**Hand-over after the visit to the solar installer**

They fit panels that each have their own power optimizer. They need a box near the inverter that sits in one pole of up to four strings, talks to the optimizers over the DC cables and sends the signal that keeps them switched on. In short: a four-string optimizer concentrator. If the box loses its supply, the signal must stop.

**Electrical**
- 1,500 V DC and 20 A continuous per string. The strings stay insulated from each other and from the low-voltage side.
- Standard 4 mm PV connectors to IEC 62852: four female at one end, four male at the other.
- The optimizers listen near 132 kHz.
- One auxiliary cable with a bare end brings 12 to 15 V and an RS-485 pair.

**Mounting and size**
- Their backplates are drilled for M6 screws with 18 mm washers: two rows of three, 26 mm pitch, rows 130.5 mm apart.
- At most 220 mm long including whatever holds the auxiliary cable at the wall, but not the cables or the string connectors. At most 170 mm across and 45 mm off the plate.
- At most 1.4 kg complete, because one hand holds it while the other starts the screws.

**Use**
- Outdoors, in sun and standing water: IP68, −40 to +65 °C.
- Installers tug on the cables. Each string connection must stand an 89 N pull, the usual 20 lbf test.
- They also lean on the box: allow 250 N from a hand.
- Nobody opens it on site. A failed box is swapped.

**Business**
- 20,000 a year. It is a mid-priced accessory: cost matters, but a leak costs more than the box.
- Our maker moulds plastics and rubber and assembles electronics. Its moulds take two slides at most, and it has no press for moulding onto cable.

# The design

**What the box has to survive**

Three demands shape the box: 1,500 V beside a 12 V circuit, immersion with nine cable entries, and an 89 N tug on any string lead. The backplate sets the width. With rows 130.5 mm apart and 18 mm washers, the body can be at most 112.5 mm wide between them. I take 109 mm.

**Keeping the strings whole**

The box only listens and signals, so string current need not enter a circuit. Terminals and busbars would put bare 1,500 V metal inside and add joints that heat. Instead, each string is one uncut double-insulated cable of 4 mm², running from female contact to male contact. At 20 A it carries 5 A/mm².

Connectors fixed in the end wall lose on width. Four 18.8 mm bodies at 24.1 mm pitch take 91 mm, and the auxiliary gland's pocket takes 30 mm more, which makes 121 mm. Free leads can enter at 14.4 mm pitch and fan out to their connectors, leaving 8.7 mm between jackets inside.

**Putting a signal on a 20 A cable**

Each cable passes through a ring core with a 34-turn winding and acts as a one-turn secondary. The core must carry the direct current without saturating. It is 19 mm outside, 10 mm inside and 20 mm long, with an effective magnetic path of 44 mm. The field is 20 A / 0.044 m = 454 A/m, which at permeability 125 gives 0.07 T. Ungapped ferrite of permeability 2,000 would be driven towards 1.1 T, far into saturation, so I choose pressed iron-alloy powder.

The winding comes to about 370 µH. With 3.9 nF in series it resonates at 1/(2π√LC) ≈ 132 kHz.

**Fitting cores and board together**

A wound core is 20.4 mm across. Four abreast plus a 34 mm board need 116 mm before any walls, which the backplate forbids. Staggered 28 mm apart along the box, each core clears the next cable by 1.3 mm.

The board has three possible places:
- **Above the cores.** They reach 25.2 mm from the mounting face. The board and the 16 mm its plugged wires need bring that to 43 mm, and with cover and air space it passes 45 mm.
- **In line with the cores.** 105 + 136 = 241 mm, over the 220 mm limit.
- **Beside the cables.** This fits. The nearest jacket is 10 mm from the board's edge.

The board and the gland behind it set the body length of 174 mm.

**Gripping the leads**

Eight ordinary glands with 21 mm caps cannot stand at 14.4 mm pitch, and moulding onto the cable is ruled out. I split the task: clamps take the pull and rubber seals keep out the water.

At each end, one clamp enters a window in the floor and presses all four jackets up against a saddle moulded in the tray. Two blunt teeth on each side sink 0.5 mm into the jacket. The clamp's face plate lands on a ledge, and its jaws stop 0.2 mm short of the saddle, so the ledge alone sets the bite. Three ties between the leads hold the saddle's inner edge to the floor. Without them that edge would span some 54 mm against the squeeze.

**Sealing the leads**

Outboard of the clamps, each lead has an EPDM seal in an 8.5 mm hole. Its rubber is 1.85 mm thick at the bands and has 1.4 mm of room, a squeeze of 24%. Cable within 0.2 mm of its 5.7 mm diameter moves that between 19 and 30%. A barb lies trapped between wall and jaws.

**Closing and filling**

A screwed cover with a gasket would allow repair, which nobody wants, and the long sides have under 2 mm a side left for screw bosses. The cover is therefore welded ultrasonically. Its ridge, 0.8 mm wide and 0.6 mm high, melts over a flat land 1.87 mm wide on the rim.

Silicone potting, 0.425 litres, stops water creeping along jackets and adds insulation. Over 60 K it swells by about 18 cm³ and rises 1 mm, so I leave 3.5 mm of air above it. A membrane vent behind four 1.5 mm holes keeps that air from loading the weld.

**Resin and moulds**

Tray, cover and clamps are flame-retardant polycarbonate in a black, UV-stable grade, injection moulded. Cast aluminium at the same walls would add about 1.5 g/cm³ over some 180 cm³. That is 0.27 kg, which breaks the mass limit, and the metal would need earthing.

The tray uses both permitted slides, one at each end, for the lead holes and the gland pocket. Everything else must release along the main draw, so the saddles' teeth are formed through the floor windows. Walls taper from 3.4 mm at the root to 2.3 mm at the rim with 1° of draft. The flanges are 3 mm thick, with ribs placed clear of the washers.

The seals are compression moulded. The cores are pressed, annealed and epoxy coated.

**What I buy**

PV connectors rated 30 A and 1,500 V, cable, an M16 gland, tapping screws and the vent are bought with their ratings. The gland's hexagon sits in a wall pocket that admits a 19 mm socket. Two ribs inside keep its locknut from turning.

**Order of assembly**

1. Fit the gland and its locknut.
2. Bed the wound cores in adhesive in their cradles.
3. Thread the cables through holes and cores.
4. Press in the clamps and weld them, with an anvil under saddles and ledges.
5. Slide a seal along each lead and push it home.
6. Screw down the board and plug in the windings and the auxiliary cable.
7. Crimp and fit the connectors.
8. Test, pot and cure.
9. Stick the vent in the cover, weld the cover on, test again and apply the label.

The second test matters because the board's crystal has been through the weld.

**Check against the brief**

- **Four strings, connectors:** met. Four female at one end, four male at the other.
- **20 A:** met for the ratings: 30 A for the connectors, 55 A for the cable in free air at 60 °C. Temperature is to be tested: 6.5 W over 0.039 m² of exposed surface at 10 W/m²K gives about 17 K, without sun. Full sun on the black cover adds 0.019 m² × 900 W/m² = 17 W, or 44 K. At 65 °C that makes 126 °C, too hot for ordinary board parts, so the box needs a sunshade or a light-coloured cover.
- **1,500 V and insulation:** no string metal is bare inside. The voltage test is to be done.
- **132 kHz:** the nominal resonance fits; its shift with part tolerances and 20 A bias is to be worked out, and range on a real array is to be tested.
- **Signal stops without supply:** the carrier has no other source; to be tested.
- **12 to 15 V and RS-485 on one cable:** provided; to be tested. The data port shares the supply's ground and is not isolated.
- **Backplate:** met. Six 7 mm holes, one slotted to 9 mm.
- **Size:** met. 197 of 220 mm with the gland, 150.5 of 170 mm across, 38 of 45 mm deep.
- **Mass:** met, 1.26 of 1.4 kg.
- **IP68, −40 to +65 °C:** to be tested.
- **89 N pull:** to be tested. I estimate that one clamp holds 150 N new but only 80 N aged, so an old box relies on the far clamp holding the same cable.
- **250 N hand:** to be tested. As a flat plate with fixed edges and the load at its centre, the cover would bend 0.0071 × 250 N × (103 mm)² / 3,500 N·mm, about 5 mm. Its ribs touch the potting after 2 mm, so the soft fill takes part of the load. Without it, the weld at the long edges would see 6 × 0.165 × 250 N / (1.87 mm)² = 71 MPa, above polycarbonate's yield of some 60 MPa, so the weld relies on the fill. If the test shows that this is not enough, the cover needs posts under it or a wider weld.
- **Two slides, no moulding onto cable:** met.
- **Cost:** not costed; parts, moulds and labour at 20,000 a year are to be worked out. Welding and potting mean that any failure inside found after potting scraps the whole box.

design.py (build123d, millimetres) builds the pieces and their assembly, and ends with product, the parts list, where each made piece names the folder of its shop programs. Its other words: bodies: what moves as one, the first standing still; joins: how the copies of a body hold; order: each copy with the way it comes from, and how far; stands: false if it is held, hung or bolted down; mounted: what a wall, door or bench holds; in_place: wound, tied or threaded where it sits; yearly: how many are made in a year; spec: the ratings, loads, sizes and flows of such a product; tools: tool points with their payload; harnesses: wires and cables with their ends, holds and runs, cut to length; fills: oil, gas, sand, potting or vacuum in a vessel, not drawn.

FILE: design.py
from math import copysign, cos, dist, radians, tan

from build123d import *


# Box frame: x along the leads, y downward, z from the mounting face toward the cover.
LENGTH, WIDTH, CORNER = 174, 109, 5.5
DEPTH, FLOOR, WALL, SKIN, RIB = 38, 3, 3.4, 2.5, 1.6  # WALL at its root; SKIN for cover and inner walls
DRAFT, EDGE, ROOT, PLAY = 1, 0.8, 0.6, 0.2  # PLAY a side between mouldings
SLOPE = tan(radians(DRAFT))
RIM_Z = DEPTH - SKIN
LEAN = (RIM_Z - FLOOR) * SLOPE

# Flanges, for M6 screws
SPAN, FLANGE_ROOT, FLANGE_ANGLE, FLANGE_CORNER = 150.5, 93, 60, 4.5
HOLE, HOLE_PITCH, HOLE_ROWS, SLOT = 7, 26, 130.5, 9
GUSSET_XS, GUSSET_REACH, GUSSET_HEIGHT = (-36.5, -13, 13, 36.5), 14, 10  # clear of 18 mm washers

# String leads: EN 50618 cable, 4 mm2, bought within 0.2 of its diameter
STRINGS, AMPS, LEAD, LEAD_PITCH, LEAD_Y, LEAD_BEND = 4, 20, 5.7, 14.4, 18.8, 5
LEAD_Z = 15
SEATS = [(n - (STRINGS - 1) / 2) * LEAD_PITCH for n in range(STRINGS)]
LEAD_YS = [LEAD_Y + y for y in SEATS]

# Lead clamps: the face is welded on a ledge of its window, and two teeth press each jacket against two of the saddle
CLAMP_W, CLAMP_L, CLAMP_X = 11, 56.5, 79
PANEL_LINES, PANEL_GROOVE = (-25.3, -4.7, 4.7, 25.3), 0.3
CLAMP_T, LEDGE, BEAD_H, BEAD_W, CLAMP_SLOT = 1.5, 1.4, 0.45, 0.6, 2.1
JAW_W, JAW_R, TOOTH_W, TOOTH_H, BITE = 4.7, 3.5, 2, 0.7, 0.5
JAW_SHIFT = JAW_R + BITE - LEAD / 2  # the shut jaws are wider than the lead, so their edges don't nip it
TOOTH_PITCH = (JAW_W + CLAMP_SLOT) / 2
SADDLE_X, BITE_X = CLAMP_X - 3.2, CLAMP_X + TOOTH_PITCH / 2
TIE_X, TIE_L, TIE_W, TIE_H, SADDLE_ROOT = CLAMP_X - 4, 5, 6, 16, 1.2

# Lead seals: two bands seal in the wall, and a barb lies between wall and jaws
SEAT, SEAL, SEAL_WAIST, SEAL_BORE, SEAL_L, SEAL_X = 8.5, 9, 7, 5.3, 4, 82.7
BAND_W, BAND_ZS, BARB, BARB_L, BARB_ROOM = 1.15, (1.2, 3), 9.4, 1.2, 9.8
GRIP = 0.1  # of bought bungs and inserts, before their nuts are tightened

# Cover, vent and label
LIP_H, COVER_RIB_H = 2, 1.5
RIDGE_H, RIDGE_W, TRAP = 0.6, 0.8, 0.4
VENT, VENT_SEAT, VENT_T, VENT_X, VENT_HOLE, VENT_CIRCLE = 14, 15, 0.3, 62, 1.5, 5
LABEL_L, LABEL_W, LABEL_CORNER, LABEL_T, LABEL_RECESS = 80, 50, 3, 0.2, 0.3

# Gland: M16 x 1.5 to EN 60423, square to the drafted wall of its pocket
AUX, GLAND_Y, GLAND_THREAD, GLAND_HOLE = 5.6, -26.5, 16, 16.3
GLAND_X, GLAND_Z, POCKET_W, POCKET_H, WASHER_T = -82, 17, 30, 27, 1  # the pocket takes a 19 mm socket
LOCKNUT_AF, LOCKNUT_T, NUT_RIB, NUT_PLAY = 22, 5, 2.3, 0.4
CAP, CAP_L, CAP_AT, CAP_TIP, GLAND_NECK = 21, 17.5, 10, 16.5, 14.5
GLAND_GROOVE, GLAND_GROOVE_AT, GLAND_GROOVE_W = 12, 5.5, 1.8
CAP_END, INSERT, INSERT_L, GLAND_AF, THREAD_L, CAP_THREAD_L = 1.5, 10.5, 9, 19, 10, 8
GLAND_SEAT = Plane((GLAND_X, GLAND_Y, GLAND_Z), x_dir=(0, 1, 0), z_dir=(-1, 0, -SLOPE))
INSERT_AT = CAP_AT + CAP_L - CAP_END - INSERT_L
AUX_WAY = (-235.5, -31), (-208, -30), (-160, -34.5), (-142, -32.5), (-127, -25.5), (-115, -26.5)

# Couplers, staggered so that each clears the next cable
CORE_OD, CORE_ID, CORE_L, CORE_EDGE, COAT, BUILD = 19, 10, 20, 0.8, 0.1, 0.7
CRADLE_W, CRADLE_H, CRADLE_PLAY, GLUE, TAIL_ANGLE, COIL_AMPS = 23, 8, 0.7, 0.05, 45, 0.1
CORE_XS = [-30 + 28 * n for n in range(STRINGS)]
CORES = list(zip(CORE_XS, LEAD_YS))

# Board on four bosses and three rests
BOARD_L, BOARD_W, BOARD_T, BOARD_X, BOARD_Y, BOARD_Z = 136, 34, 1.6, 13, -33, 11.5
SCREW_GRID, SCREW_HOLE, PILOT, BOSS = (126, 24, 2, 2), 3.2, 2.55, 6.4
SCREWS = [(BOARD_X + p.position.X, BOARD_Y + p.position.Y) for p in GridLocations(*SCREW_GRID)]
COIL_PLUG_Y, AUX_PLUG_X, WIRE_Z = -20.5, -41, 29
RESTS, REST_L = [((a + b) / 2, COIL_PLUG_Y) for a, b in zip(CORE_XS, CORE_XS[1:])], 8

# PV connectors, IEC 62852; x runs from the nut's cable end toward the mate
PLUG, NECK, SLEEVE, NUT_L, STUB_AT, COLLAR_AT, GRIP_AT = 18.8, 15, 12, 22.3, 9, 27.5, 33
BUNG, BUNG_AT, BUNG_END, CRIMP_AT, CONTACT, PIN = 11, 2, 14, 24, 5.4, 4
PIN_SUNK, SOCKET_SUNK = 13.5, 2.5  # out of a finger's reach
BUNG_GRIP = (BUNG_AT + BUNG_END) / 2
SHOULDER, NOSE, NOSE_L, STEP, STEP_L = 44.5, 8, 22.5, 9.2, 4.5  # PV female; the nose's keying flats are left off
RING_AT, RING_BORE, RING_CORD = 47.6, 7.2, 1.4
ARM_Y, ARM_T, ARM_W, ARM_L, HOOK_AT, HOOK = 6.6, 1.1, 3.8, 10.5, 7, 0.7
PIN_FACE, MOUTH, MOUTH_L, BORE, BORE_L = 72, 9.7, 5, 8.1, 23  # PV male
PLUG_YS, PLUG_Z = [-12 + 24.1 * n for n in range(STRINGS)], DEPTH - PLUG / 2  # the connectors lie level with the cover
SOCKET_XS, PIN_X = (-183.5, -185.5, -185.5, -186.5), 170.5

BOX = Plane((0, 0, DEPTH), x_dir=(1, 0, 0), z_dir=(0, 0, -1))
UP = (Align.CENTER, Align.CENTER, Align.MIN)


def outline(inset):
    """Length, width and corner radius of the body, drawn in by inset."""
    return LENGTH - 2 * inset, WIDTH - 2 * inset, CORNER - inset


def steps(*rows):
    """Points of a stepped profile about x, from rows of diameter, start and end."""
    return [(x, d / 2) for d, start, end in rows for x in (start, end)]


def window_outline(inset):
    """Width and length of a clamp's window, drawn in by inset."""
    return CLAMP_W - 2 * inset, CLAMP_L - 2 * inset


def make_jaw():
    """The room of one seat of a clamp or saddle, with its two blunt teeth."""
    with BuildPart() as jaw:
        with BuildSketch():
            Rectangle(CLAMP_W, JAW_R + TOOTH_H, align=(Align.CENTER, Align.MIN))
            with Locations((0, JAW_R + TOOTH_H)), GridLocations(TOOTH_PITCH, 0, 2, 1):
                Trapezoid(TOOTH_W, TOOTH_H, 50, rotation=180, align=(Align.CENTER, Align.MIN), mode=Mode.SUBTRACT)
        revolve(axis=Axis.X)
    return jaw.part


def make_window():
    """The stepped room for a lead clamp, up to the saddle's seats and the seals' barbs."""
    jaw = make_jaw()
    with BuildPart() as window:
        with BuildSketch():
            Rectangle(*window_outline(LEDGE))
        extrude(amount=LEAD_Z, taper=DRAFT)
        fillet(window.edges().group_by(Axis.Z)[-1].filter_by(Axis.Y), SADDLE_ROOT)
        with Locations([(0, y, LEAD_Z - JAW_SHIFT) for y in SEATS]):
            add(jaw)
        with BuildSketch(Plane.YZ.offset(JAW_W / 2)), Locations([(y, LEAD_Z) for y in SEATS]):
            Circle(BARB_ROOM / 2)
        extrude(amount=CLAMP_W)
        with BuildSketch():
            Rectangle(*window_outline(LEDGE))
        extrude(amount=DEPTH, taper=DRAFT, mode=Mode.INTERSECT)
        Box(CLAMP_W, CLAMP_L, CLAMP_T, align=UP)
    return window.part


def make_lead_hole():
    """The drafted hole for one seal in the end wall, with its lead-in."""
    with BuildPart() as hole:
        with BuildSketch():
            Polygon((SEAL_X - 0.5, 0), (LENGTH / 2, 0), (LENGTH / 2, SEAT / 2 + 0.5), (LENGTH / 2 - 0.7, SEAT / 2 + 0.02),
                    (SEAL_X - 0.5, SEAT / 2 - 0.02), align=None)
        revolve(axis=Axis.X)
    return hole.part


def make_gusset(reach, height):
    """A drafted rib that stands out along y from a wall."""
    with BuildPart() as gusset:
        with BuildSketch(), Locations((0, -1)):
            Rectangle(RIB + 0.2, reach + 1, align=(Align.CENTER, Align.MIN))
        with BuildSketch(Plane.XY.offset(height)), Locations((0, -1)):
            Rectangle(RIB - 0.2, 2, align=(Align.CENTER, Align.MIN))
        loft(ruled=True)
    return gusset.part


def make_pocket():
    """The room for the gland's hexagon, and its hole."""
    with BuildPart() as pocket:
        with BuildSketch(GLAND_SEAT):
            RectangleRounded(POCKET_W, POCKET_H, 2)
        extrude(amount=8, taper=-3)
        with Locations(Plane.YZ.offset(GLAND_X)), Locations((GLAND_Y, GLAND_Z)):
            Cylinder(GLAND_HOLE / 2, 2 * SKIN + 1)
        split(bisect_by=GLAND_SEAT.offset(-SKIN - 0.02))
    return pocket.part


def make_tray():
    window, lead_hole, pocket = make_window(), make_lead_hole(), make_pocket()
    gusset, brace = make_gusset(GUSSET_REACH, GUSSET_HEIGHT), make_gusset(GUSSET_REACH / 2, GUSSET_HEIGHT)
    floor = Plane.XY.offset(FLOOR)
    with BuildPart() as saddle:  # bridges a window and bears the clamp's squeeze
        with BuildSketch(Plane.YZ.offset(SADDLE_X)):
            with Locations((0, FLOOR)):
                Trapezoid(CLAMP_L + 2 * (SKIN - LEDGE), LEAD_Z + SKIN - FLOOR, 90 - DRAFT, align=(Align.CENTER, Align.MIN))
            with Locations([(y, LEAD_Z) for y in SEATS]):
                Circle(BARB_ROOM / 2 + RIB)
        extrude(amount=LENGTH / 2 - SKIN - SADDLE_X)
        split(bisect_by=Plane((SADDLE_X, 0, 0), z_dir=(1, 0, -SLOPE)))
        with Locations([(LENGTH / 2 - WALL, y, LEAD_Z + BARB_ROOM / 2 + 1) for y in SEATS]):
            add(brace, rotation=(0, 0, 90))
    with BuildPart() as tray:
        with BuildSketch() as plate:
            with Locations((0, WIDTH / 2)):
                Trapezoid(FLANGE_ROOT, (SPAN - WIDTH) / 2, FLANGE_ANGLE, align=(Align.CENTER, Align.MIN))
            fillet(plate.vertices().group_by(Axis.Y)[-1], FLANGE_CORNER)
            mirror(about=Plane.XZ)
            RectangleRounded(*outline(0))
            fillet([v for v in plate.vertices() if abs(abs(v.X) - FLANGE_ROOT / 2) < 0.01], 2)
        extrude(amount=FLOOR)
        fillet(tray.edges().group_by(Axis.Z)[0], EDGE)
        with BuildSketch(floor):
            RectangleRounded(*outline(0))
        extrude(amount=RIM_Z - FLOOR, taper=DRAFT)
        with BuildSketch(Plane.XY.offset(RIM_Z).reverse()):
            RectangleRounded(*outline(WALL - LEAN))
        extrude(amount=RIM_Z - FLOOR, taper=DRAFT, mode=Mode.SUBTRACT)
        fillet(tray.edges(Select.LAST).group_by(Axis.Z)[0], 1.2)
        with BuildSketch(Plane.XY.offset(RIM_Z)):  # flash trap outside the weld's land; inside, the lip's play takes the flash
            RectangleRounded(*outline(0))
            RectangleRounded(*outline(LEAN + TRAP), mode=Mode.SUBTRACT)
        extrude(amount=-TRAP, mode=Mode.SUBTRACT)
        with BuildSketch():
            with GridLocations(HOLE_PITCH, HOLE_ROWS, 3, 2):
                Circle(HOLE / 2)
            with Locations((0, HOLE_ROWS / 2)):
                SlotOverall(SLOT, HOLE)
        extrude(amount=FLOOR, mode=Mode.SUBTRACT)
        with PolarLocations(0, 2), Locations([(x, WIDTH / 2, FLOOR) for x in GUSSET_XS]):
            add(gusset)
        # Gland pocket
        with BuildSketch(floor), Locations((GLAND_X + SKIN + (GLAND_Z - FLOOR) * SLOPE, GLAND_Y)):
            RectangleRounded(6.5, POCKET_W + 2 * SKIN, 1, align=(Align.MAX, Align.CENTER))
        extrude(amount=GLAND_Z + POCKET_H / 2 + SKIN - FLOOR, taper=DRAFT)
        with BuildSketch(floor), Locations((GLAND_X + SKIN - 1, GLAND_Y)), GridLocations(0, LOCKNUT_AF + NUT_PLAY + NUT_RIB, 1, 2):
            Rectangle(LOCKNUT_T + 1, NUT_RIB, align=(Align.MIN, Align.CENTER))  # keeps the locknut from turning
        extrude(amount=GLAND_Z + GLAND_THREAD / 2 - FLOOR, taper=0.6)
        add(pocket, mode=Mode.SUBTRACT)
        # Ties between the leads hold each saddle's free edge to the floor
        with BuildSketch(floor), Locations((0, LEAD_Y)), GridLocations(2 * TIE_X, LEAD_PITCH, 2, STRINGS - 1):
            Rectangle(TIE_L, TIE_W)
        extrude(amount=TIE_H, taper=DRAFT)
        fillet(tray.edges(Select.LAST).group_by(Axis.Z)[0], ROOT)
        # Lead entries
        with Locations((0, LEAD_Y)), PolarLocations(0, 2):
            add(saddle.part)
            with Locations((CLAMP_X, 0)):
                add(window, mode=Mode.SUBTRACT)
            with Locations([(0, y, LEAD_Z) for y in SEATS]):
                add(lead_hole, mode=Mode.SUBTRACT)
        # Cradles: two seats and two end stops for each coupler
        stop = CORE_L / 2 + BUILD + RIB / 2 + CRADLE_PLAY
        with BuildSketch(floor), Locations(CORES), Locations([(x, 0) for x in (-stop, -CORE_L / 4, CORE_L / 4, stop)]):
            Rectangle(RIB, CRADLE_W)
        extrude(amount=CRADLE_H, taper=DRAFT)
        fillet(tray.edges(Select.LAST).group_by(Axis.Z)[0], ROOT)
        with Locations([(x, y, LEAD_Z) for x, y in CORES]):
            Cylinder(CORE_OD / 2 + BUILD + GLUE, CORE_L, rotation=(0, 90, 0), mode=Mode.SUBTRACT)
        # Screw bosses, and rests that back the board where it is plugged
        with BuildSketch(floor):
            with Locations(SCREWS):
                Circle(BOSS / 2)
            with Locations(RESTS):
                Rectangle(RIB, REST_L)
        extrude(amount=BOARD_Z - FLOOR, taper=DRAFT)
        fillet(tray.edges(Select.LAST).group_by(Axis.Z)[0], ROOT)
        with Locations([(x, y, FLOOR - 0.5) for x, y in SCREWS]):
            Cone(PILOT / 2 - 0.08, PILOT / 2, BOARD_Z - FLOOR + 0.5, align=UP, mode=Mode.SUBTRACT)
    return tray.part


def make_cover():  # z = 0 lies on the tray's rim
    under = Plane.XY.reverse()
    lip, seam = WALL - LEAN + PLAY, RectangleRounded(*outline(WALL / 2)).wire()
    with BuildPart() as cover:
        with BuildSketch():
            RectangleRounded(*outline(LEAN))
        extrude(amount=SKIN, taper=DRAFT)
        fillet(cover.edges().group_by(Axis.Z)[-1], EDGE)
        with BuildSketch(Plane.XY.offset(SKIN)):
            RectangleRounded(LABEL_L + 1, LABEL_W + 1, LABEL_CORNER + 0.5)
        extrude(amount=-LABEL_RECESS, mode=Mode.SUBTRACT)
        with BuildSketch(under):  # locating lip
            RectangleRounded(*outline(lip))
            RectangleRounded(*outline(lip + RIB), mode=Mode.SUBTRACT)
        extrude(amount=LIP_H)
        chamfer(cover.faces().sort_by(Axis.Z)[0].outer_wire().edges(), 0.5)
        with BuildSketch(Plane.XZ), Locations(((LENGTH - WALL) / 2, 0)):  # energy director; all of it melts over the rim's flat land
            Polygon((-RIDGE_W / 2, 0), (0, -RIDGE_H), (RIDGE_W / 2, 0), align=None)
        sweep(path=seam)
        length, width, _ = outline(lip + RIB / 2)
        with BuildSketch(under):  # ribs against warp
            with GridLocations(length / 4, 0, 3, 1):
                Rectangle(SKIN / 2, width)
            with GridLocations(0, width / 3, 1, 2):
                Rectangle(length, SKIN / 2)
        extrude(amount=COVER_RIB_H)
        fields = cover.faces().filter_by(Plane.XY).filter_by_position(Axis.Z, -0.01, 0.01)
        fillet([edge for field in fields if not field.inner_wires() for edge in field.edges()], ROOT)
        with Locations((VENT_X, 0)):  # the vent's seat, and the holes through which the air over the potting breathes
            Cylinder(VENT_SEAT / 2, VENT_T, align=UP, mode=Mode.SUBTRACT)
            with PolarLocations(VENT_CIRCLE / 2, 4):
                Hole(VENT_HOLE / 2)
    return cover.part


def make_lead_clamp():
    jaw, seam = make_jaw(), RectangleRounded(*window_outline((LEDGE + PLAY) / 2), 0.8).wire()
    shoulder, top, jaw_l = LEAD_Z - BARB_ROOM / 2, LEAD_Z - PLAY, CLAMP_L - 4
    with BuildPart() as clamp:
        Box(*window_outline(PLAY), CLAMP_T, align=UP)
        with BuildSketch(Plane.YZ), Locations([(y, 0) for y in PANEL_LINES]):
            RegularPolygon(PANEL_GROOVE, 4)
        extrude(amount=CLAMP_W, both=True, mode=Mode.SUBTRACT)
        with BuildSketch(Plane.XZ), Locations(((CLAMP_W - LEDGE - PLAY) / 2, CLAMP_T)):  # energy director
            Polygon((-BEAD_W / 2, 0), (BEAD_W / 2, 0), (0, BEAD_H), align=None)
        sweep(path=seam)
        # Guide and jaw, cored from behind; they stop short of the saddle, so the ledge alone sets the bite
        with BuildSketch(Plane.XY.offset(CLAMP_T)):
            Rectangle(*window_outline(LEDGE + PLAY))
        extrude(amount=shoulder - CLAMP_T, taper=DRAFT)
        with BuildSketch(Plane.XY.offset(top).reverse()):
            Rectangle(JAW_W, jaw_l)
        extrude(amount=top - shoulder, taper=-DRAFT)
        cell = (jaw_l - RIB) / STRINGS
        with BuildSketch(Plane.XY.offset(top).reverse()), GridLocations(0, cell, 1, STRINGS):
            RectangleRounded(CLAMP_SLOT, cell - RIB, 0.6)
        extrude(amount=top - SKIN, taper=0.6, mode=Mode.SUBTRACT)
        with Locations([(0, y, LEAD_Z + JAW_SHIFT) for y in SEATS]):
            add(jaw, mode=Mode.SUBTRACT)
    return clamp.part


def make_lead_seal():  # at its free size; z = 0 is the barb's back
    with BuildPart() as seal:
        with BuildSketch(Plane.XZ):
            Polygon((SEAL_BORE / 2, -0.3), (LEAD / 2 + 0.3, -BARB_L), (SEAT / 2 - 0.2, -BARB_L), (BARB / 2, -0.3), (BARB / 2, 0),
                    (SEAL_WAIST / 2, 0), (SEAL_WAIST / 2, SEAL_L), (SEAL_BORE / 2, SEAL_L), align=None)
            with Locations([(SEAL_WAIST / 2, z) for z in BAND_ZS]):  # bands, with room to bulge between them
                Trapezoid(BAND_W, (SEAL - SEAL_WAIST) / 2, 75, rotation=-90, align=(Align.CENTER, Align.MIN))
        revolve()
    return seal.part


def make_ring_core():
    with BuildPart() as core:
        with BuildSketch(Plane.XZ), Locations(((CORE_OD + CORE_ID) / 4, 0)):
            RectangleRounded((CORE_OD - CORE_ID) / 2, CORE_L, CORE_EDGE)
        revolve()
    return core.part


def make_winding():  # the room that one layer of turns and its wrap of tape take
    with BuildPart() as winding:
        with BuildSketch(Plane.XZ), Locations(((CORE_OD + CORE_ID) / 4, 0)):
            RectangleRounded((CORE_OD - CORE_ID) / 2 + 2 * BUILD, CORE_L + 2 * BUILD, CORE_EDGE + BUILD)
            RectangleRounded((CORE_OD - CORE_ID) / 2 + 2 * COAT, CORE_L + 2 * COAT, CORE_EDGE + COAT, mode=Mode.SUBTRACT)
        revolve()
        with PolarLocations(CORE_OD / 2, 1, 180 + TAIL_ANGLE):  # where the first and the last turn join their stranded leads
            Box(4, 1.2, 2.4, mode=Mode.SUBTRACT)
    return winding.part


def make_board():
    with BuildPart() as board:
        with BuildSketch():
            RectangleRounded(BOARD_L, BOARD_W, 2)
            with GridLocations(*SCREW_GRID):
                Circle(SCREW_HOLE / 2, mode=Mode.SUBTRACT)
        extrude(amount=BOARD_T)
    return board.part


def make_label():
    with BuildPart() as label:
        with BuildSketch():
            RectangleRounded(LABEL_L, LABEL_W, LABEL_CORNER)
        extrude(amount=LABEL_T)
    return label.part


def make_vent():
    with BuildPart() as vent:
        Cylinder(VENT / 2, VENT_T, align=UP)
    return vent.part


def make_screw():  # tapping screw 2.9 x 9.5
    with BuildPart() as screw:
        with BuildSketch(Plane.XZ):
            Polygon((0, -9.5), (0.3, -9.5), (1.45, -7.2), (1.45, 0), (2.75, 0), (2.75, 1.4), (1.8, 2.4), (0, 2.4), align=None)
        revolve()
        with Locations((0, 0, 2.4)), PolarLocations(0, 2, angular_range=180):
            Box(3, 0.7, 2.6, mode=Mode.SUBTRACT)
    return screw.part


def make_ring(outside, bore, length):
    """Rubber washer, insert or bung of a bought unit."""
    with BuildPart() as ring:
        Cylinder(outside / 2, length, align=UP)
        Hole(bore / 2)
    return ring.part


def make_gland_body():  # z = 0 is the wall, under the washer
    with BuildPart() as body:
        with BuildSketch(Plane.XY.offset(WASHER_T)):
            RegularPolygon(GLAND_AF / 2, 6, major_radius=False)
        extrude(amount=3.5)
        Cylinder(GLAND_NECK / 2, CAP_AT, align=UP)
        with Locations((0, 0, GLAND_GROOVE_AT)):
            Cylinder(GLAND_NECK, GLAND_GROOVE_W, align=UP, mode=Mode.SUBTRACT)
            Cylinder(GLAND_GROOVE / 2, GLAND_GROOVE_W, align=UP)
        with Locations((0, 0, WASHER_T - THREAD_L)):
            Cylinder(GLAND_THREAD / 2, THREAD_L, align=UP)
        with Locations((0, 0, CAP_AT)):
            Cylinder(GLAND_THREAD / 2, CAP_THREAD_L, align=UP)
        with Locations((0, 0, INSERT_AT)):  # claws
            Cylinder(INSERT / 2 + 1, INSERT_L - 1, align=UP)
            Cylinder(INSERT / 2, INSERT_L, align=UP, mode=Mode.SUBTRACT)
        Hole(8.5 / 2)
    return body.part


def make_gland_cap():
    with BuildPart() as cap:
        with BuildSketch(Plane.XZ):
            with BuildLine():
                Polyline((CAP_TIP / 2, CAP_L), (4, CAP_L), (4, CAP_L - CAP_END), (INSERT / 2 + 1, CAP_L - CAP_END), (INSERT / 2 + 1, 12),
                         (GLAND_THREAD / 2, 10), (GLAND_THREAD / 2, 0), (CAP / 2, 0), (CAP / 2, 8))
                TangentArc((CAP / 2, 8), (CAP_TIP / 2, CAP_L), tangent=(0, 1))
            make_face()
        revolve()
        with BuildSketch(Plane.XY.offset(4)), PolarLocations(CAP / 2 + 2, 10):  # grip flutes
            Circle(3.2)
        extrude(amount=CAP_L, mode=Mode.SUBTRACT)
    return cap.part


def make_locknut():
    with BuildPart() as nut:
        with BuildSketch():
            RegularPolygon(LOCKNUT_AF / 2, 6, major_radius=False, rotation=30)
            Circle(GLAND_THREAD / 2, mode=Mode.SUBTRACT)
        extrude(amount=LOCKNUT_T)
    return nut.part


def make_back_nut():
    with BuildPart() as nut:
        with BuildSketch():
            Polygon((3.2, 0), (NUT_L, 0), (NUT_L, PLUG / 2), (5.8, PLUG / 2), (3.2, 7.4), align=None)
        revolve(axis=Axis.X)
        with BuildSketch(Plane.YZ):  # spanner flats
            RegularPolygon(15.4 / 2, 6, major_radius=False, rotation=30)
        extrude(amount=5.8)
        with BuildSketch(Plane.YZ.offset(6.5)), PolarLocations(PLUG / 2 + 0.3, 14, 360 / 28):  # grip flutes
            Circle(1)
        extrude(amount=10.5, mode=Mode.SUBTRACT)
        with BuildSketch():
            Polygon((0, 0), *steps((LEAD + 1.3, 0, BUNG_AT), (BUNG, BUNG_AT, STUB_AT - 2), (NECK, STUB_AT - 2, NUT_L)), (NUT_L, 0), align=None)
        revolve(axis=Axis.X, mode=Mode.SUBTRACT)
    return nut.part


REAR_BORE = (BUNG, STUB_AT, BUNG_END), (LEAD + 1.3, BUNG_END, GRIP_AT)
REAR = (NECK, STUB_AT, COLLAR_AT), (PLUG, COLLAR_AT, GRIP_AT)


def make_socket_housing():
    tip, arm = SHOULDER + NOSE_L, ARM_Y + ARM_T
    with BuildPart() as housing:
        with BuildSketch():
            with BuildLine():
                Polyline((SHOULDER, PLUG / 2), *steps((STEP, SHOULDER, SHOULDER + STEP_L), (NOSE, SHOULDER + STEP_L, tip)), (tip, 0), (STUB_AT, 0), *steps(*REAR))
                SagittaArc((GRIP_AT, PLUG / 2), (SHOULDER, PLUG / 2), -0.5)
            make_face()
        revolve(axis=Axis.X)
        chamfer(housing.edges().group_by(Axis.X)[-1], 0.4)
        with Locations(Plane.XY.offset(1), Plane.XY.reverse().offset(1)), Locations((GRIP_AT + 5.2, 0)):  # grip pockets
            with GridLocations(0, 11.6, 1, 2):
                Box(9.4, 3, PLUG, align=UP, mode=Mode.SUBTRACT)
            with GridLocations(0, 4.6, 1, 2):
                Box(9.4, 1.4, PLUG, align=UP, mode=Mode.SUBTRACT)
        with Locations(Plane.YZ.offset(GRIP_AT)):
            Cylinder(SLEEVE / 2 - 1, SHOULDER - GRIP_AT, align=UP)
        with BuildSketch():  # latch arms
            Polygon((SHOULDER, ARM_Y), (SHOULDER + ARM_L, ARM_Y + 0.3), (SHOULDER + ARM_L, arm - 0.3), (SHOULDER + HOOK_AT + 1, arm + HOOK),
                    (SHOULDER + HOOK_AT, arm + HOOK), (SHOULDER + HOOK_AT, arm), (SHOULDER, arm), align=None)
            mirror(about=Plane.XZ)
        extrude(amount=ARM_W / 2, both=True)
        with BuildSketch():
            Polygon((tip, 0), *steps(*REAR_BORE, (CONTACT, GRIP_AT, tip - SOCKET_SUNK), (PIN + 0.4, tip - SOCKET_SUNK, tip))[::-1], (STUB_AT, 0), align=None)
            with Locations((RING_AT, RING_BORE / 2)):
                Rectangle(RING_CORD + 0.3, RING_CORD, align=(Align.CENTER, Align.MIN))
        revolve(axis=Axis.X, mode=Mode.SUBTRACT)
    return housing.part


def make_pin_housing():
    waist = 25.5
    with BuildPart() as housing:
        with BuildSketch():
            with BuildLine():
                Polyline(*steps((PLUG, GRIP_AT + waist, PIN_FACE)), (PIN_FACE, 0), (STUB_AT, 0), *steps(*REAR))
                SagittaArc((GRIP_AT, PLUG / 2), (GRIP_AT + waist, PLUG / 2), -1.3)
            make_face()
        revolve(axis=Axis.X)
        chamfer(housing.edges().group_by(Axis.X)[-1], 0.4)
        window_x, window_l = PIN_FACE - HOOK_AT - 2.1, 4.6
        with Locations(Plane.XY, Plane.XY.reverse()):
            with Locations((GRIP_AT + waist / 2, 0, 1)), GridLocations(waist / 3, 11.5, 3, 2):  # pockets between the grip's ribs
                Box(waist / 3 - 1.2, 8, PLUG, align=UP, mode=Mode.SUBTRACT)
            with Locations((window_x, 0, 4)), GridLocations(0, 13, 1, 2):  # seats for the release tool
                Box(window_l, 5, PLUG, align=UP, mode=Mode.SUBTRACT)
            with Locations((PIN_FACE - 2.5, 0, 4)), GridLocations(0, 16, 1, 2):
                Box(2.6, 4, PLUG, align=UP, mode=Mode.SUBTRACT)
        with Locations(Plane.YZ.offset(GRIP_AT)):
            Cylinder(SLEEVE / 2, waist, align=UP)
        with BuildSketch():  # channels and windows for the mate's hooks
            with Locations((PIN_FACE, SLEEVE / 2)):
                Rectangle(ARM_L, ARM_Y + ARM_T + 0.1 - SLEEVE / 2, align=(Align.MAX, Align.MIN))
            with Locations((window_x, SLEEVE / 2)):
                Rectangle(window_l, PLUG / 2, align=(Align.CENTER, Align.MIN))
            mirror(about=Plane.XZ)
        extrude(amount=ARM_W / 2 + 0.2, both=True, mode=Mode.SUBTRACT)
        with BuildSketch():
            Polygon((STUB_AT, 0), *steps(*REAR_BORE, (CONTACT, GRIP_AT, PIN_FACE - BORE_L), (BORE, PIN_FACE - BORE_L, PIN_FACE - MOUTH_L),
                                         (MOUTH, PIN_FACE - MOUTH_L, PIN_FACE)), (PIN_FACE, 0), align=None)
        revolve(axis=Axis.X, mode=Mode.SUBTRACT)
    return housing.part


def make_socket_contact():
    end = SHOULDER + NOSE_L - SOCKET_SUNK
    with BuildPart() as contact:
        with BuildSketch():
            Polygon((CRIMP_AT, 0), *steps((PIN, CRIMP_AT, GRIP_AT), (CONTACT, GRIP_AT, end), (PIN, end, end - 12)), (end - 12, 0), align=None)
        revolve(axis=Axis.X)
    return contact.part


def make_pin_contact():
    root, end = PIN_FACE - BORE_L, PIN_FACE - PIN_SUNK
    with BuildPart() as contact:
        with BuildSketch():
            Polygon((CRIMP_AT, 0), *steps((PIN, CRIMP_AT, GRIP_AT), (CONTACT, GRIP_AT, root), (PIN, root, end)), (end, 0), align=None)
        revolve(axis=Axis.X)
        fillet(contact.edges().group_by(Axis.X)[-1], 1)
    return contact.part


def make_nose_ring():
    with BuildPart() as ring:
        with Locations(Plane.YZ.offset(RING_AT)):
            Torus((RING_BORE + RING_CORD) / 2, RING_CORD / 2)
    return ring.part


if __name__ == "__main__":
    box = Location(BOX)
    gland = box * Location(GLAND_SEAT)
    couplers = [box * Location((x, y, LEAD_Z), (0, 90, 0)) for x, y in CORES]
    sockets = [box * Location((x, y, PLUG_Z), (0, 0, 180)) for x, y in zip(SOCKET_XS, PLUG_YS)]
    pins = [box * Location((PIN_X, y, PLUG_Z)) for y in PLUG_YS]
    clamp, seal, core, winding, screw = make_lead_clamp(), make_lead_seal(), make_ring_core(), make_winding(), make_screw()
    socket_housing, socket_contact, nose_ring = make_socket_housing(), make_socket_contact(), make_nose_ring()
    pin_housing, pin_contact = make_pin_housing(), make_pin_contact()
    nut, bung = make_back_nut(), make_ring(BUNG, LEAD - GRIP, BUNG_END - BUNG_AT)
    assembly = Compound(children=[
        box * make_tray(),  # Tray-1
        box * Location((0, 0, RIM_Z)) * make_cover(),  # Cover-1
        box * Location((VENT_X, 0, RIM_Z)) * make_vent(),  # Vent-1
        box * Location((0, 0, DEPTH - LABEL_RECESS)) * make_label(),  # Label-1
        *[box * Location((side * CLAMP_X, LEAD_Y, 0)) * clamp for side in (-1, 1)],  # Lead clamp
        *[box * Location((side * SEAL_X, y, LEAD_Z), (0, side * 90, 0)) * seal for side in (-1, 1) for y in LEAD_YS],  # Lead seal
        *[place * core for place in couplers],  # Ring core
        *[place * winding for place in couplers],  # Winding
        box * Location((BOARD_X, BOARD_Y, BOARD_Z)) * make_board(),  # Board-1
        *[box * Location((x, y, BOARD_Z + BOARD_T)) * screw for x, y in SCREWS],  # Screw
        gland * make_gland_body(),  # Gland body-1
        gland * make_ring(GLAND_AF, GLAND_THREAD, WASHER_T + 0.2),  # Gland washer-1
        gland * Location((0, 0, INSERT_AT)) * make_ring(INSERT, AUX - GRIP, INSERT_L),  # Gland insert-1
        gland * Location((0, 0, CAP_AT)) * make_gland_cap(),  # Gland cap-1
        gland * Location((0, 0, -SKIN - LOCKNUT_T)) * make_locknut(),  # Locknut-1
        *[place * socket_housing for place in sockets],  # Socket housing
        *[place * socket_contact for place in sockets],  # Socket contact
        *[place * nose_ring for place in sockets],  # Nose ring
        *[place * pin_housing for place in pins],  # Pin housing
        *[place * pin_contact for place in pins],  # Pin contact
        *[place * Location((BUNG_AT, 0, 0), (0, 90, 0)) * bung for place in sockets + pins],  # Cable bung
        *[place * nut for place in sockets + pins],  # Back nut
    ])


def at(x, y, z):
    """A point of the box frame in the product's frame."""
    return [x, -y, DEPTH - z]


def thread(male, d, start, end):
    return {"male": male, "d": d, "pitch": 1.5, "from": start, "to": end}


LEFT, RIGHT, FRONT, BACK = [-1, 0, 0], [1, 0, 0], [0, 0, 1], [0, 0, -1]
EACH = range(1, STRINGS + 1)
CONNECTOR, GLAND = "PV cable connector 4 mm, 1500 V 30 A, IP68", "cable gland M16 x 1.5, 4 to 8 mm, IP68"
CASE, BLACK = "#333333 plastic", "#262626 plastic"
STUB_THREAD = thread(True, NECK, [STUB_AT, 0, 0], [COLLAR_AT, 0, 0])


def lead_run(hold, y, plug, plug_x, plug_y):
    """A lead from its clamp to its connector's bung: straight, with a short bend at each end."""
    side = copysign(1, plug_x)
    way = [at(side * BITE_X, y, LEAD_Z), at(side * (LENGTH / 2 + LEAD_BEND), y, LEAD_Z),
           at(plug_x - side * LEAD_BEND, plug_y, PLUG_Z), at(plug_x + side * BUNG_GRIP, plug_y, PLUG_Z)]
    return {"via": [hold, round(sum(map(dist, way, way[1:])), 1), *way[1:3], plug], "dressed": True}


def string_harness(n):
    """One uncut cable from socket contact to pin contact, through both clamps and its ring core."""
    y, plug_y, socket_x = LEAD_YS[n - 1], PLUG_YS[n - 1], SOCKET_XS[n - 1]
    socket, pin = {"after": f"Socket housing-{n}"}, {"after": f"Pin housing-{n}"}
    crimp = {"by": "MC4", "fitted_in_place": True}
    return {"name": f"String {n}", "after": f"@coupler {STRINGS}",
            "ends": {"in": {**socket, **crimp, "drawn": f"Socket contact-{n}", "at": at(socket_x - CRIMP_AT, plug_y, PLUG_Z), "out": RIGHT},
                     "out": {**pin, **crimp, "drawn": f"Pin contact-{n}", "at": at(PIN_X + CRIMP_AT, plug_y, PLUG_Z), "out": LEFT}},
            "holds": {"socket": {**socket, "by": f"Cable bung-{n}", "at": at(socket_x - BUNG_GRIP, plug_y, PLUG_Z), "along": RIGHT},
                      "left": {"after": "Lead clamp-1", "by": "Lead clamp-1", "at": at(-BITE_X, y, LEAD_Z), "along": RIGHT},
                      "right": {"after": "Lead clamp-2", "by": "Lead clamp-2", "at": at(BITE_X, y, LEAD_Z), "along": RIGHT},
                      "pin": {**pin, "by": f"Cable bung-{n + STRINGS}", "at": at(PIN_X + BUNG_GRIP, plug_y, PLUG_Z), "along": RIGHT}},
            "runs": [["in", CRIMP_AT - BUNG_GRIP, "socket"], lead_run("left", y, "socket", socket_x, plug_y),
                     ["left", 2 * BITE_X, at(*CORES[n - 1], LEAD_Z), "right"],
                     lead_run("right", y, "pin", PIN_X, plug_y), ["pin", CRIMP_AT - BUNG_GRIP, "out"]],
            "cables": [{"kind": "1x4 PV cable 1500 V", "d": LEAD, "from": "in", "to": "out", "cores": [[f"PV{n}", "1", "1", "black", AMPS]]}]}


def coil_harness(n):
    """The twisted leads of a winding, led over the string cables to their header."""
    x, y = CORES[n - 1]
    reach = (CORE_OD / 2 + BUILD) * cos(radians(TAIL_ANGLE))
    return {"name": f"Coil {n}", "after": "Screw-4",
            "ends": {"coil": {"on": f"Winding-{n}", "by": "lead", "at": at(x, y - reach, LEAD_Z + reach), "out": [0, 0.3, -1], "row": RIGHT},
                     "plug": {"board": "Board-1", "ref": f"J{n + 1}", "keyed": "each header stands in line with its coupler"}},
            "runs": [{"via": ["coil", round(y - COIL_PLUG_Y), at(x, y - reach - 4, WIRE_Z), at(x, COIL_PLUG_Y + 3, WIRE_Z), "plug"], "cover": "twisted"}],
            "wires": [[net, f"coil.{k}", f"plug.{k}", f"AWG26 {colour}", COIL_AMPS] for k, (net, colour) in enumerate([(f"COIL{n}", "orange"), ("GND", "black")], 1)]}


def aux_harness():
    """Supply pair and RS-485 pair, from an open end through the gland to their header."""
    cores = list(enumerate([("VIN", "red", 0.3), ("GND", "black", 0.3), ("A", "white", 0.05), ("B", "blue", 0.05)], 1))
    grip = GLAND_SEAT.from_local_coords((0, 0, INSERT_AT + INSERT_L / 2))
    strip = GLAND_SEAT.from_local_coords((0, 0, -THREAD_L - 3))
    end, *way = [at(x, y, grip.Z) for x, y in AUX_WAY]
    return {"name": "Auxiliary", "after": "Screw-4",
            "ends": {"free": {"by": "open", "at": end, "out": RIGHT}, "strip": {"by": "strip", "at": at(*strip), "along": [1, 0, -SLOPE]},
                     "plug": {"board": "Board-1", "ref": "J1", "fitted_in_place": True}},
            "holds": {"gland": {"by": "Gland insert-1", "at": at(*grip), "along": [1, 0, -SLOPE]}},
            "runs": [{"via": ["free", 134, *way, "gland"], "dressed": True}, ["gland", round(dist(grip, strip), 1), "strip"],
                     ["strip", 36, at(AUX_PLUG_X - 6, BOARD_Y, WIRE_Z), "plug"]],
            "cables": [{"kind": "4x0.34 twisted pair cable", "d": AUX, "from": "free", "to": "strip",
                        "cores": [[net, str(k), str(k), colour, amps] for k, (net, colour, amps) in cores]}],
            "wires": [[net, f"strip.{k}", f"plug.{k}", f"0.34 mm2 {colour}", amps] for k, (net, colour, amps) in cores]}


product = {
    "name": "Four-string PV optimizer concentrator",
    "yearly": 20000,
    "pieces": {
        "Tray": {"folder": "tray", "material": "PC V0", "finish": CASE},  # black, UV-stable grade
        "Cover": {"folder": "cover", "material": "PC V0", "finish": CASE},
        "Lead clamp": {"folder": "lead_clamp", "material": "PC V0", "finish": CASE},
        "Lead seal": {"folder": "lead_seal", "material": "rubber EPDM", "finish": "black rubber"},  # peroxide cured, as sulphur stops the potting's cure
        "Ring core": {"folder": "ring_core", "material": "powder core iron", "finish": "dark grey plastic"},  # Fe-Si-Al powder of permeability 125
        "Winding": {"folder": "winding", "material": "copper winding", "finish": "copper"},
        "Board": {"folder": "board", "material": "FR4", "finish": "green plastic"},
        "Label": {"folder": "label", "material": "polyester film", "finish": CASE},
        "Vent": {"bought": "vent 14 x 8, IP68: ePTFE membrane on a self-adhesive polyester carrier", "material": "polyester film", "finish": BLACK, "grams": 0.05},
        "Screw": {"bought": "TAPPING 2.9x9.5"},
        "Gland body": {"bought": GLAND, "material": "PA6", "finish": BLACK, "grams": 4,
                       "threads": [thread(True, GLAND_THREAD, [0, 0, WASHER_T], [0, 0, WASHER_T - THREAD_L]), thread(True, GLAND_THREAD, [0, 0, CAP_AT], [0, 0, CAP_AT + CAP_THREAD_L])]},
        "Gland cap": {"bought": GLAND, "material": "PA6", "finish": BLACK, "grams": 3, "threads": [thread(False, GLAND_THREAD, [0, 0, 0], [0, 0, 10])]},
        "Gland insert": {"bought": GLAND, "material": "rubber EPDM", "finish": "black rubber", "grams": 0.7},
        "Gland washer": {"bought": GLAND, "material": "rubber EPDM", "finish": "black rubber", "grams": 0.1},
        "Locknut": {"bought": "gland locknut M16 x 1.5", "material": "PA6", "finish": BLACK, "grams": 1, "threads": [thread(False, GLAND_THREAD, [0, 0, 0], [0, 0, LOCKNUT_T])]},
        "Socket housing": {"bought": CONNECTOR, "material": "PA6 V0", "finish": BLACK, "grams": 6, "threads": [STUB_THREAD]},
        "Pin housing": {"bought": CONNECTOR, "material": "PA6 V0", "finish": BLACK, "grams": 9, "threads": [STUB_THREAD]},
        "Socket contact": {"bought": CONNECTOR, "material": "copper", "finish": "tin", "grams": 2},
        "Pin contact": {"bought": CONNECTOR, "material": "copper", "finish": "tin", "grams": 2},
        "Nose ring": {"bought": CONNECTOR, "material": "silicone", "finish": "black rubber", "grams": 0.1},
        "Cable bung": {"bought": CONNECTOR, "material": "silicone", "finish": "black rubber", "grams": 1},
        "Back nut": {"bought": CONNECTOR, "material": "PA6 V0", "finish": BLACK, "grams": 3, "threads": [thread(False, NECK, [STUB_AT - 2, 0, 0], [NUT_L, 0, 0])]},
    },
    "bodies": {"box": ["Tray-1"]},
    "joins": [["Cover-1", "Tray-1", "weld"], ["Lead clamp-1", "Tray-1", "weld"], ["Lead clamp-2", "Tray-1", "weld"],  # ultrasonic; the energy directors are drawn unmelted
              ["Label-1", "Cover-1", "glue"], ["Vent-1", "Cover-1", "glue"],  # both come with their adhesive
              *[[f"Winding-{n}", f"Ring core-{n}", "linked"] for n in EACH],  # wound through the core's eye
              *[[f"Winding-{n}", "Tray-1", "glue"] for n in EACH]],  # a bed of quick silicone adhesive between the cradle's seats, then the potting
    "harnesses": [*map(string_harness, EACH), *map(coil_harness, EACH), aux_harness()],
    "fills": [{"in": "Tray-1", "of": "silicone potting", "litres": 0.425}],  # to 1.5 under the cover's lip; poured and cured before the cover, with no step of its own
    "order": [
        {"put": ["Tray-1"]},
        {"put": ["Gland body-1", "Gland washer-1", "Gland insert-1"], "from": [-1, 0, SLOPE], "travel": 20},
        {"put": ["Locknut-1"], "from": [1, 0, -SLOPE], "travel": 10},  # the nut stands between its ribs and the body is turned
        {"put": ["Gland cap-1"], "from": [-1, 0, SLOPE], "travel": 20},  # tightened only once the cable is through
        *[step for n in EACH for step in (
            {"group": f"coupler {n}", "steps": [{"put": [f"Ring core-{n}"]}, {"put": [f"Winding-{n}"], "in_place": "wound"}]},
            {"put": [f"@coupler {n}"], "from": BACK, "travel": 40})],
        {"put": ["Lead clamp-1", "Lead clamp-2"], "from": FRONT, "travel": 20},  # welded on the threaded cables, with an anvil under saddles and ledges
        {"put": [f"Lead seal-{n}" for n in EACH], "from": LEFT, "travel": 15},  # slid along the clamped leads and pressed home by a sleeve
        {"put": [f"Lead seal-{n + STRINGS}" for n in EACH], "from": RIGHT, "travel": 15},
        {"put": ["Board-1"], "from": BACK, "travel": 30},
        {"put": [f"Screw-{n}" for n in range(1, 5)], "from": BACK, "travel": 35},
        # Nut and bung are threaded on, the contact is crimped and clicked in, the nut is tightened; one step a connector
        *[{"put": [f"{piece}-{n}" for piece in ("Socket housing", "Socket contact", "Nose ring", "Cable bung", "Back nut")], "from": LEFT, "travel": 30} for n in EACH],
        *[{"put": [f"Pin housing-{n}", f"Pin contact-{n}", f"Cable bung-{n + STRINGS}", f"Back nut-{n + STRINGS}"], "from": RIGHT, "travel": 30} for n in EACH],
        {"group": "lid", "steps": [{"put": ["Cover-1"]}, {"put": ["Vent-1"], "from": FRONT, "travel": 10}]},
        {"put": ["@lid"], "from": BACK, "travel": 20},
        {"put": ["Label-1"], "from": BACK, "travel": 10},
    ],
    "stands": False,
    "mounted": ["Tray-1"],  # in use, by its flanges, with the site's M6 screws
    "spec": {"volts": 1500, "amps": AMPS, "hz": 0, "ka": 0.02, "watts_lost": 6.5, "cooling": "AN", "ip": "IP68",  # volts and amps of a string; the board takes 12 to 15 V
             "grams": 1255, "size": [None, SPAN, DEPTH],
             "loads": [{"on": "Lead clamp-2", "newtons": 89, "way": RIGHT, "at": at(BITE_X, LEAD_YS[1], LEAD_Z - LEAD / 2)},  # pull on a lead, at the tooth that bites it
                       {"on": "Cover-1", "newtons": 250, "way": FRONT}],  # a hand on the cover
             "swap": {"pull": LEFT, "grip": "Socket housing-1", "release": "latch", "live": False, "tools": True},  # the latch arms flex but are drawn rigid
             "mates": [*[[f"Socket housing-{n}", "PV female"] for n in EACH],
                       *[[f"Pin housing-{n}", "PV male", at(PIN_X + PIN_FACE, PLUG_YS[n - 1], PLUG_Z), RIGHT] for n in EACH],
                       ["Tray-1", "gland hole M16", at(*GLAND_SEAT.origin), [-1, 0, SLOPE]],
                       ["Gland body-1", "gland M16"], ["Tray-1", f"holes {HOLE_PITCH}"]]},
}
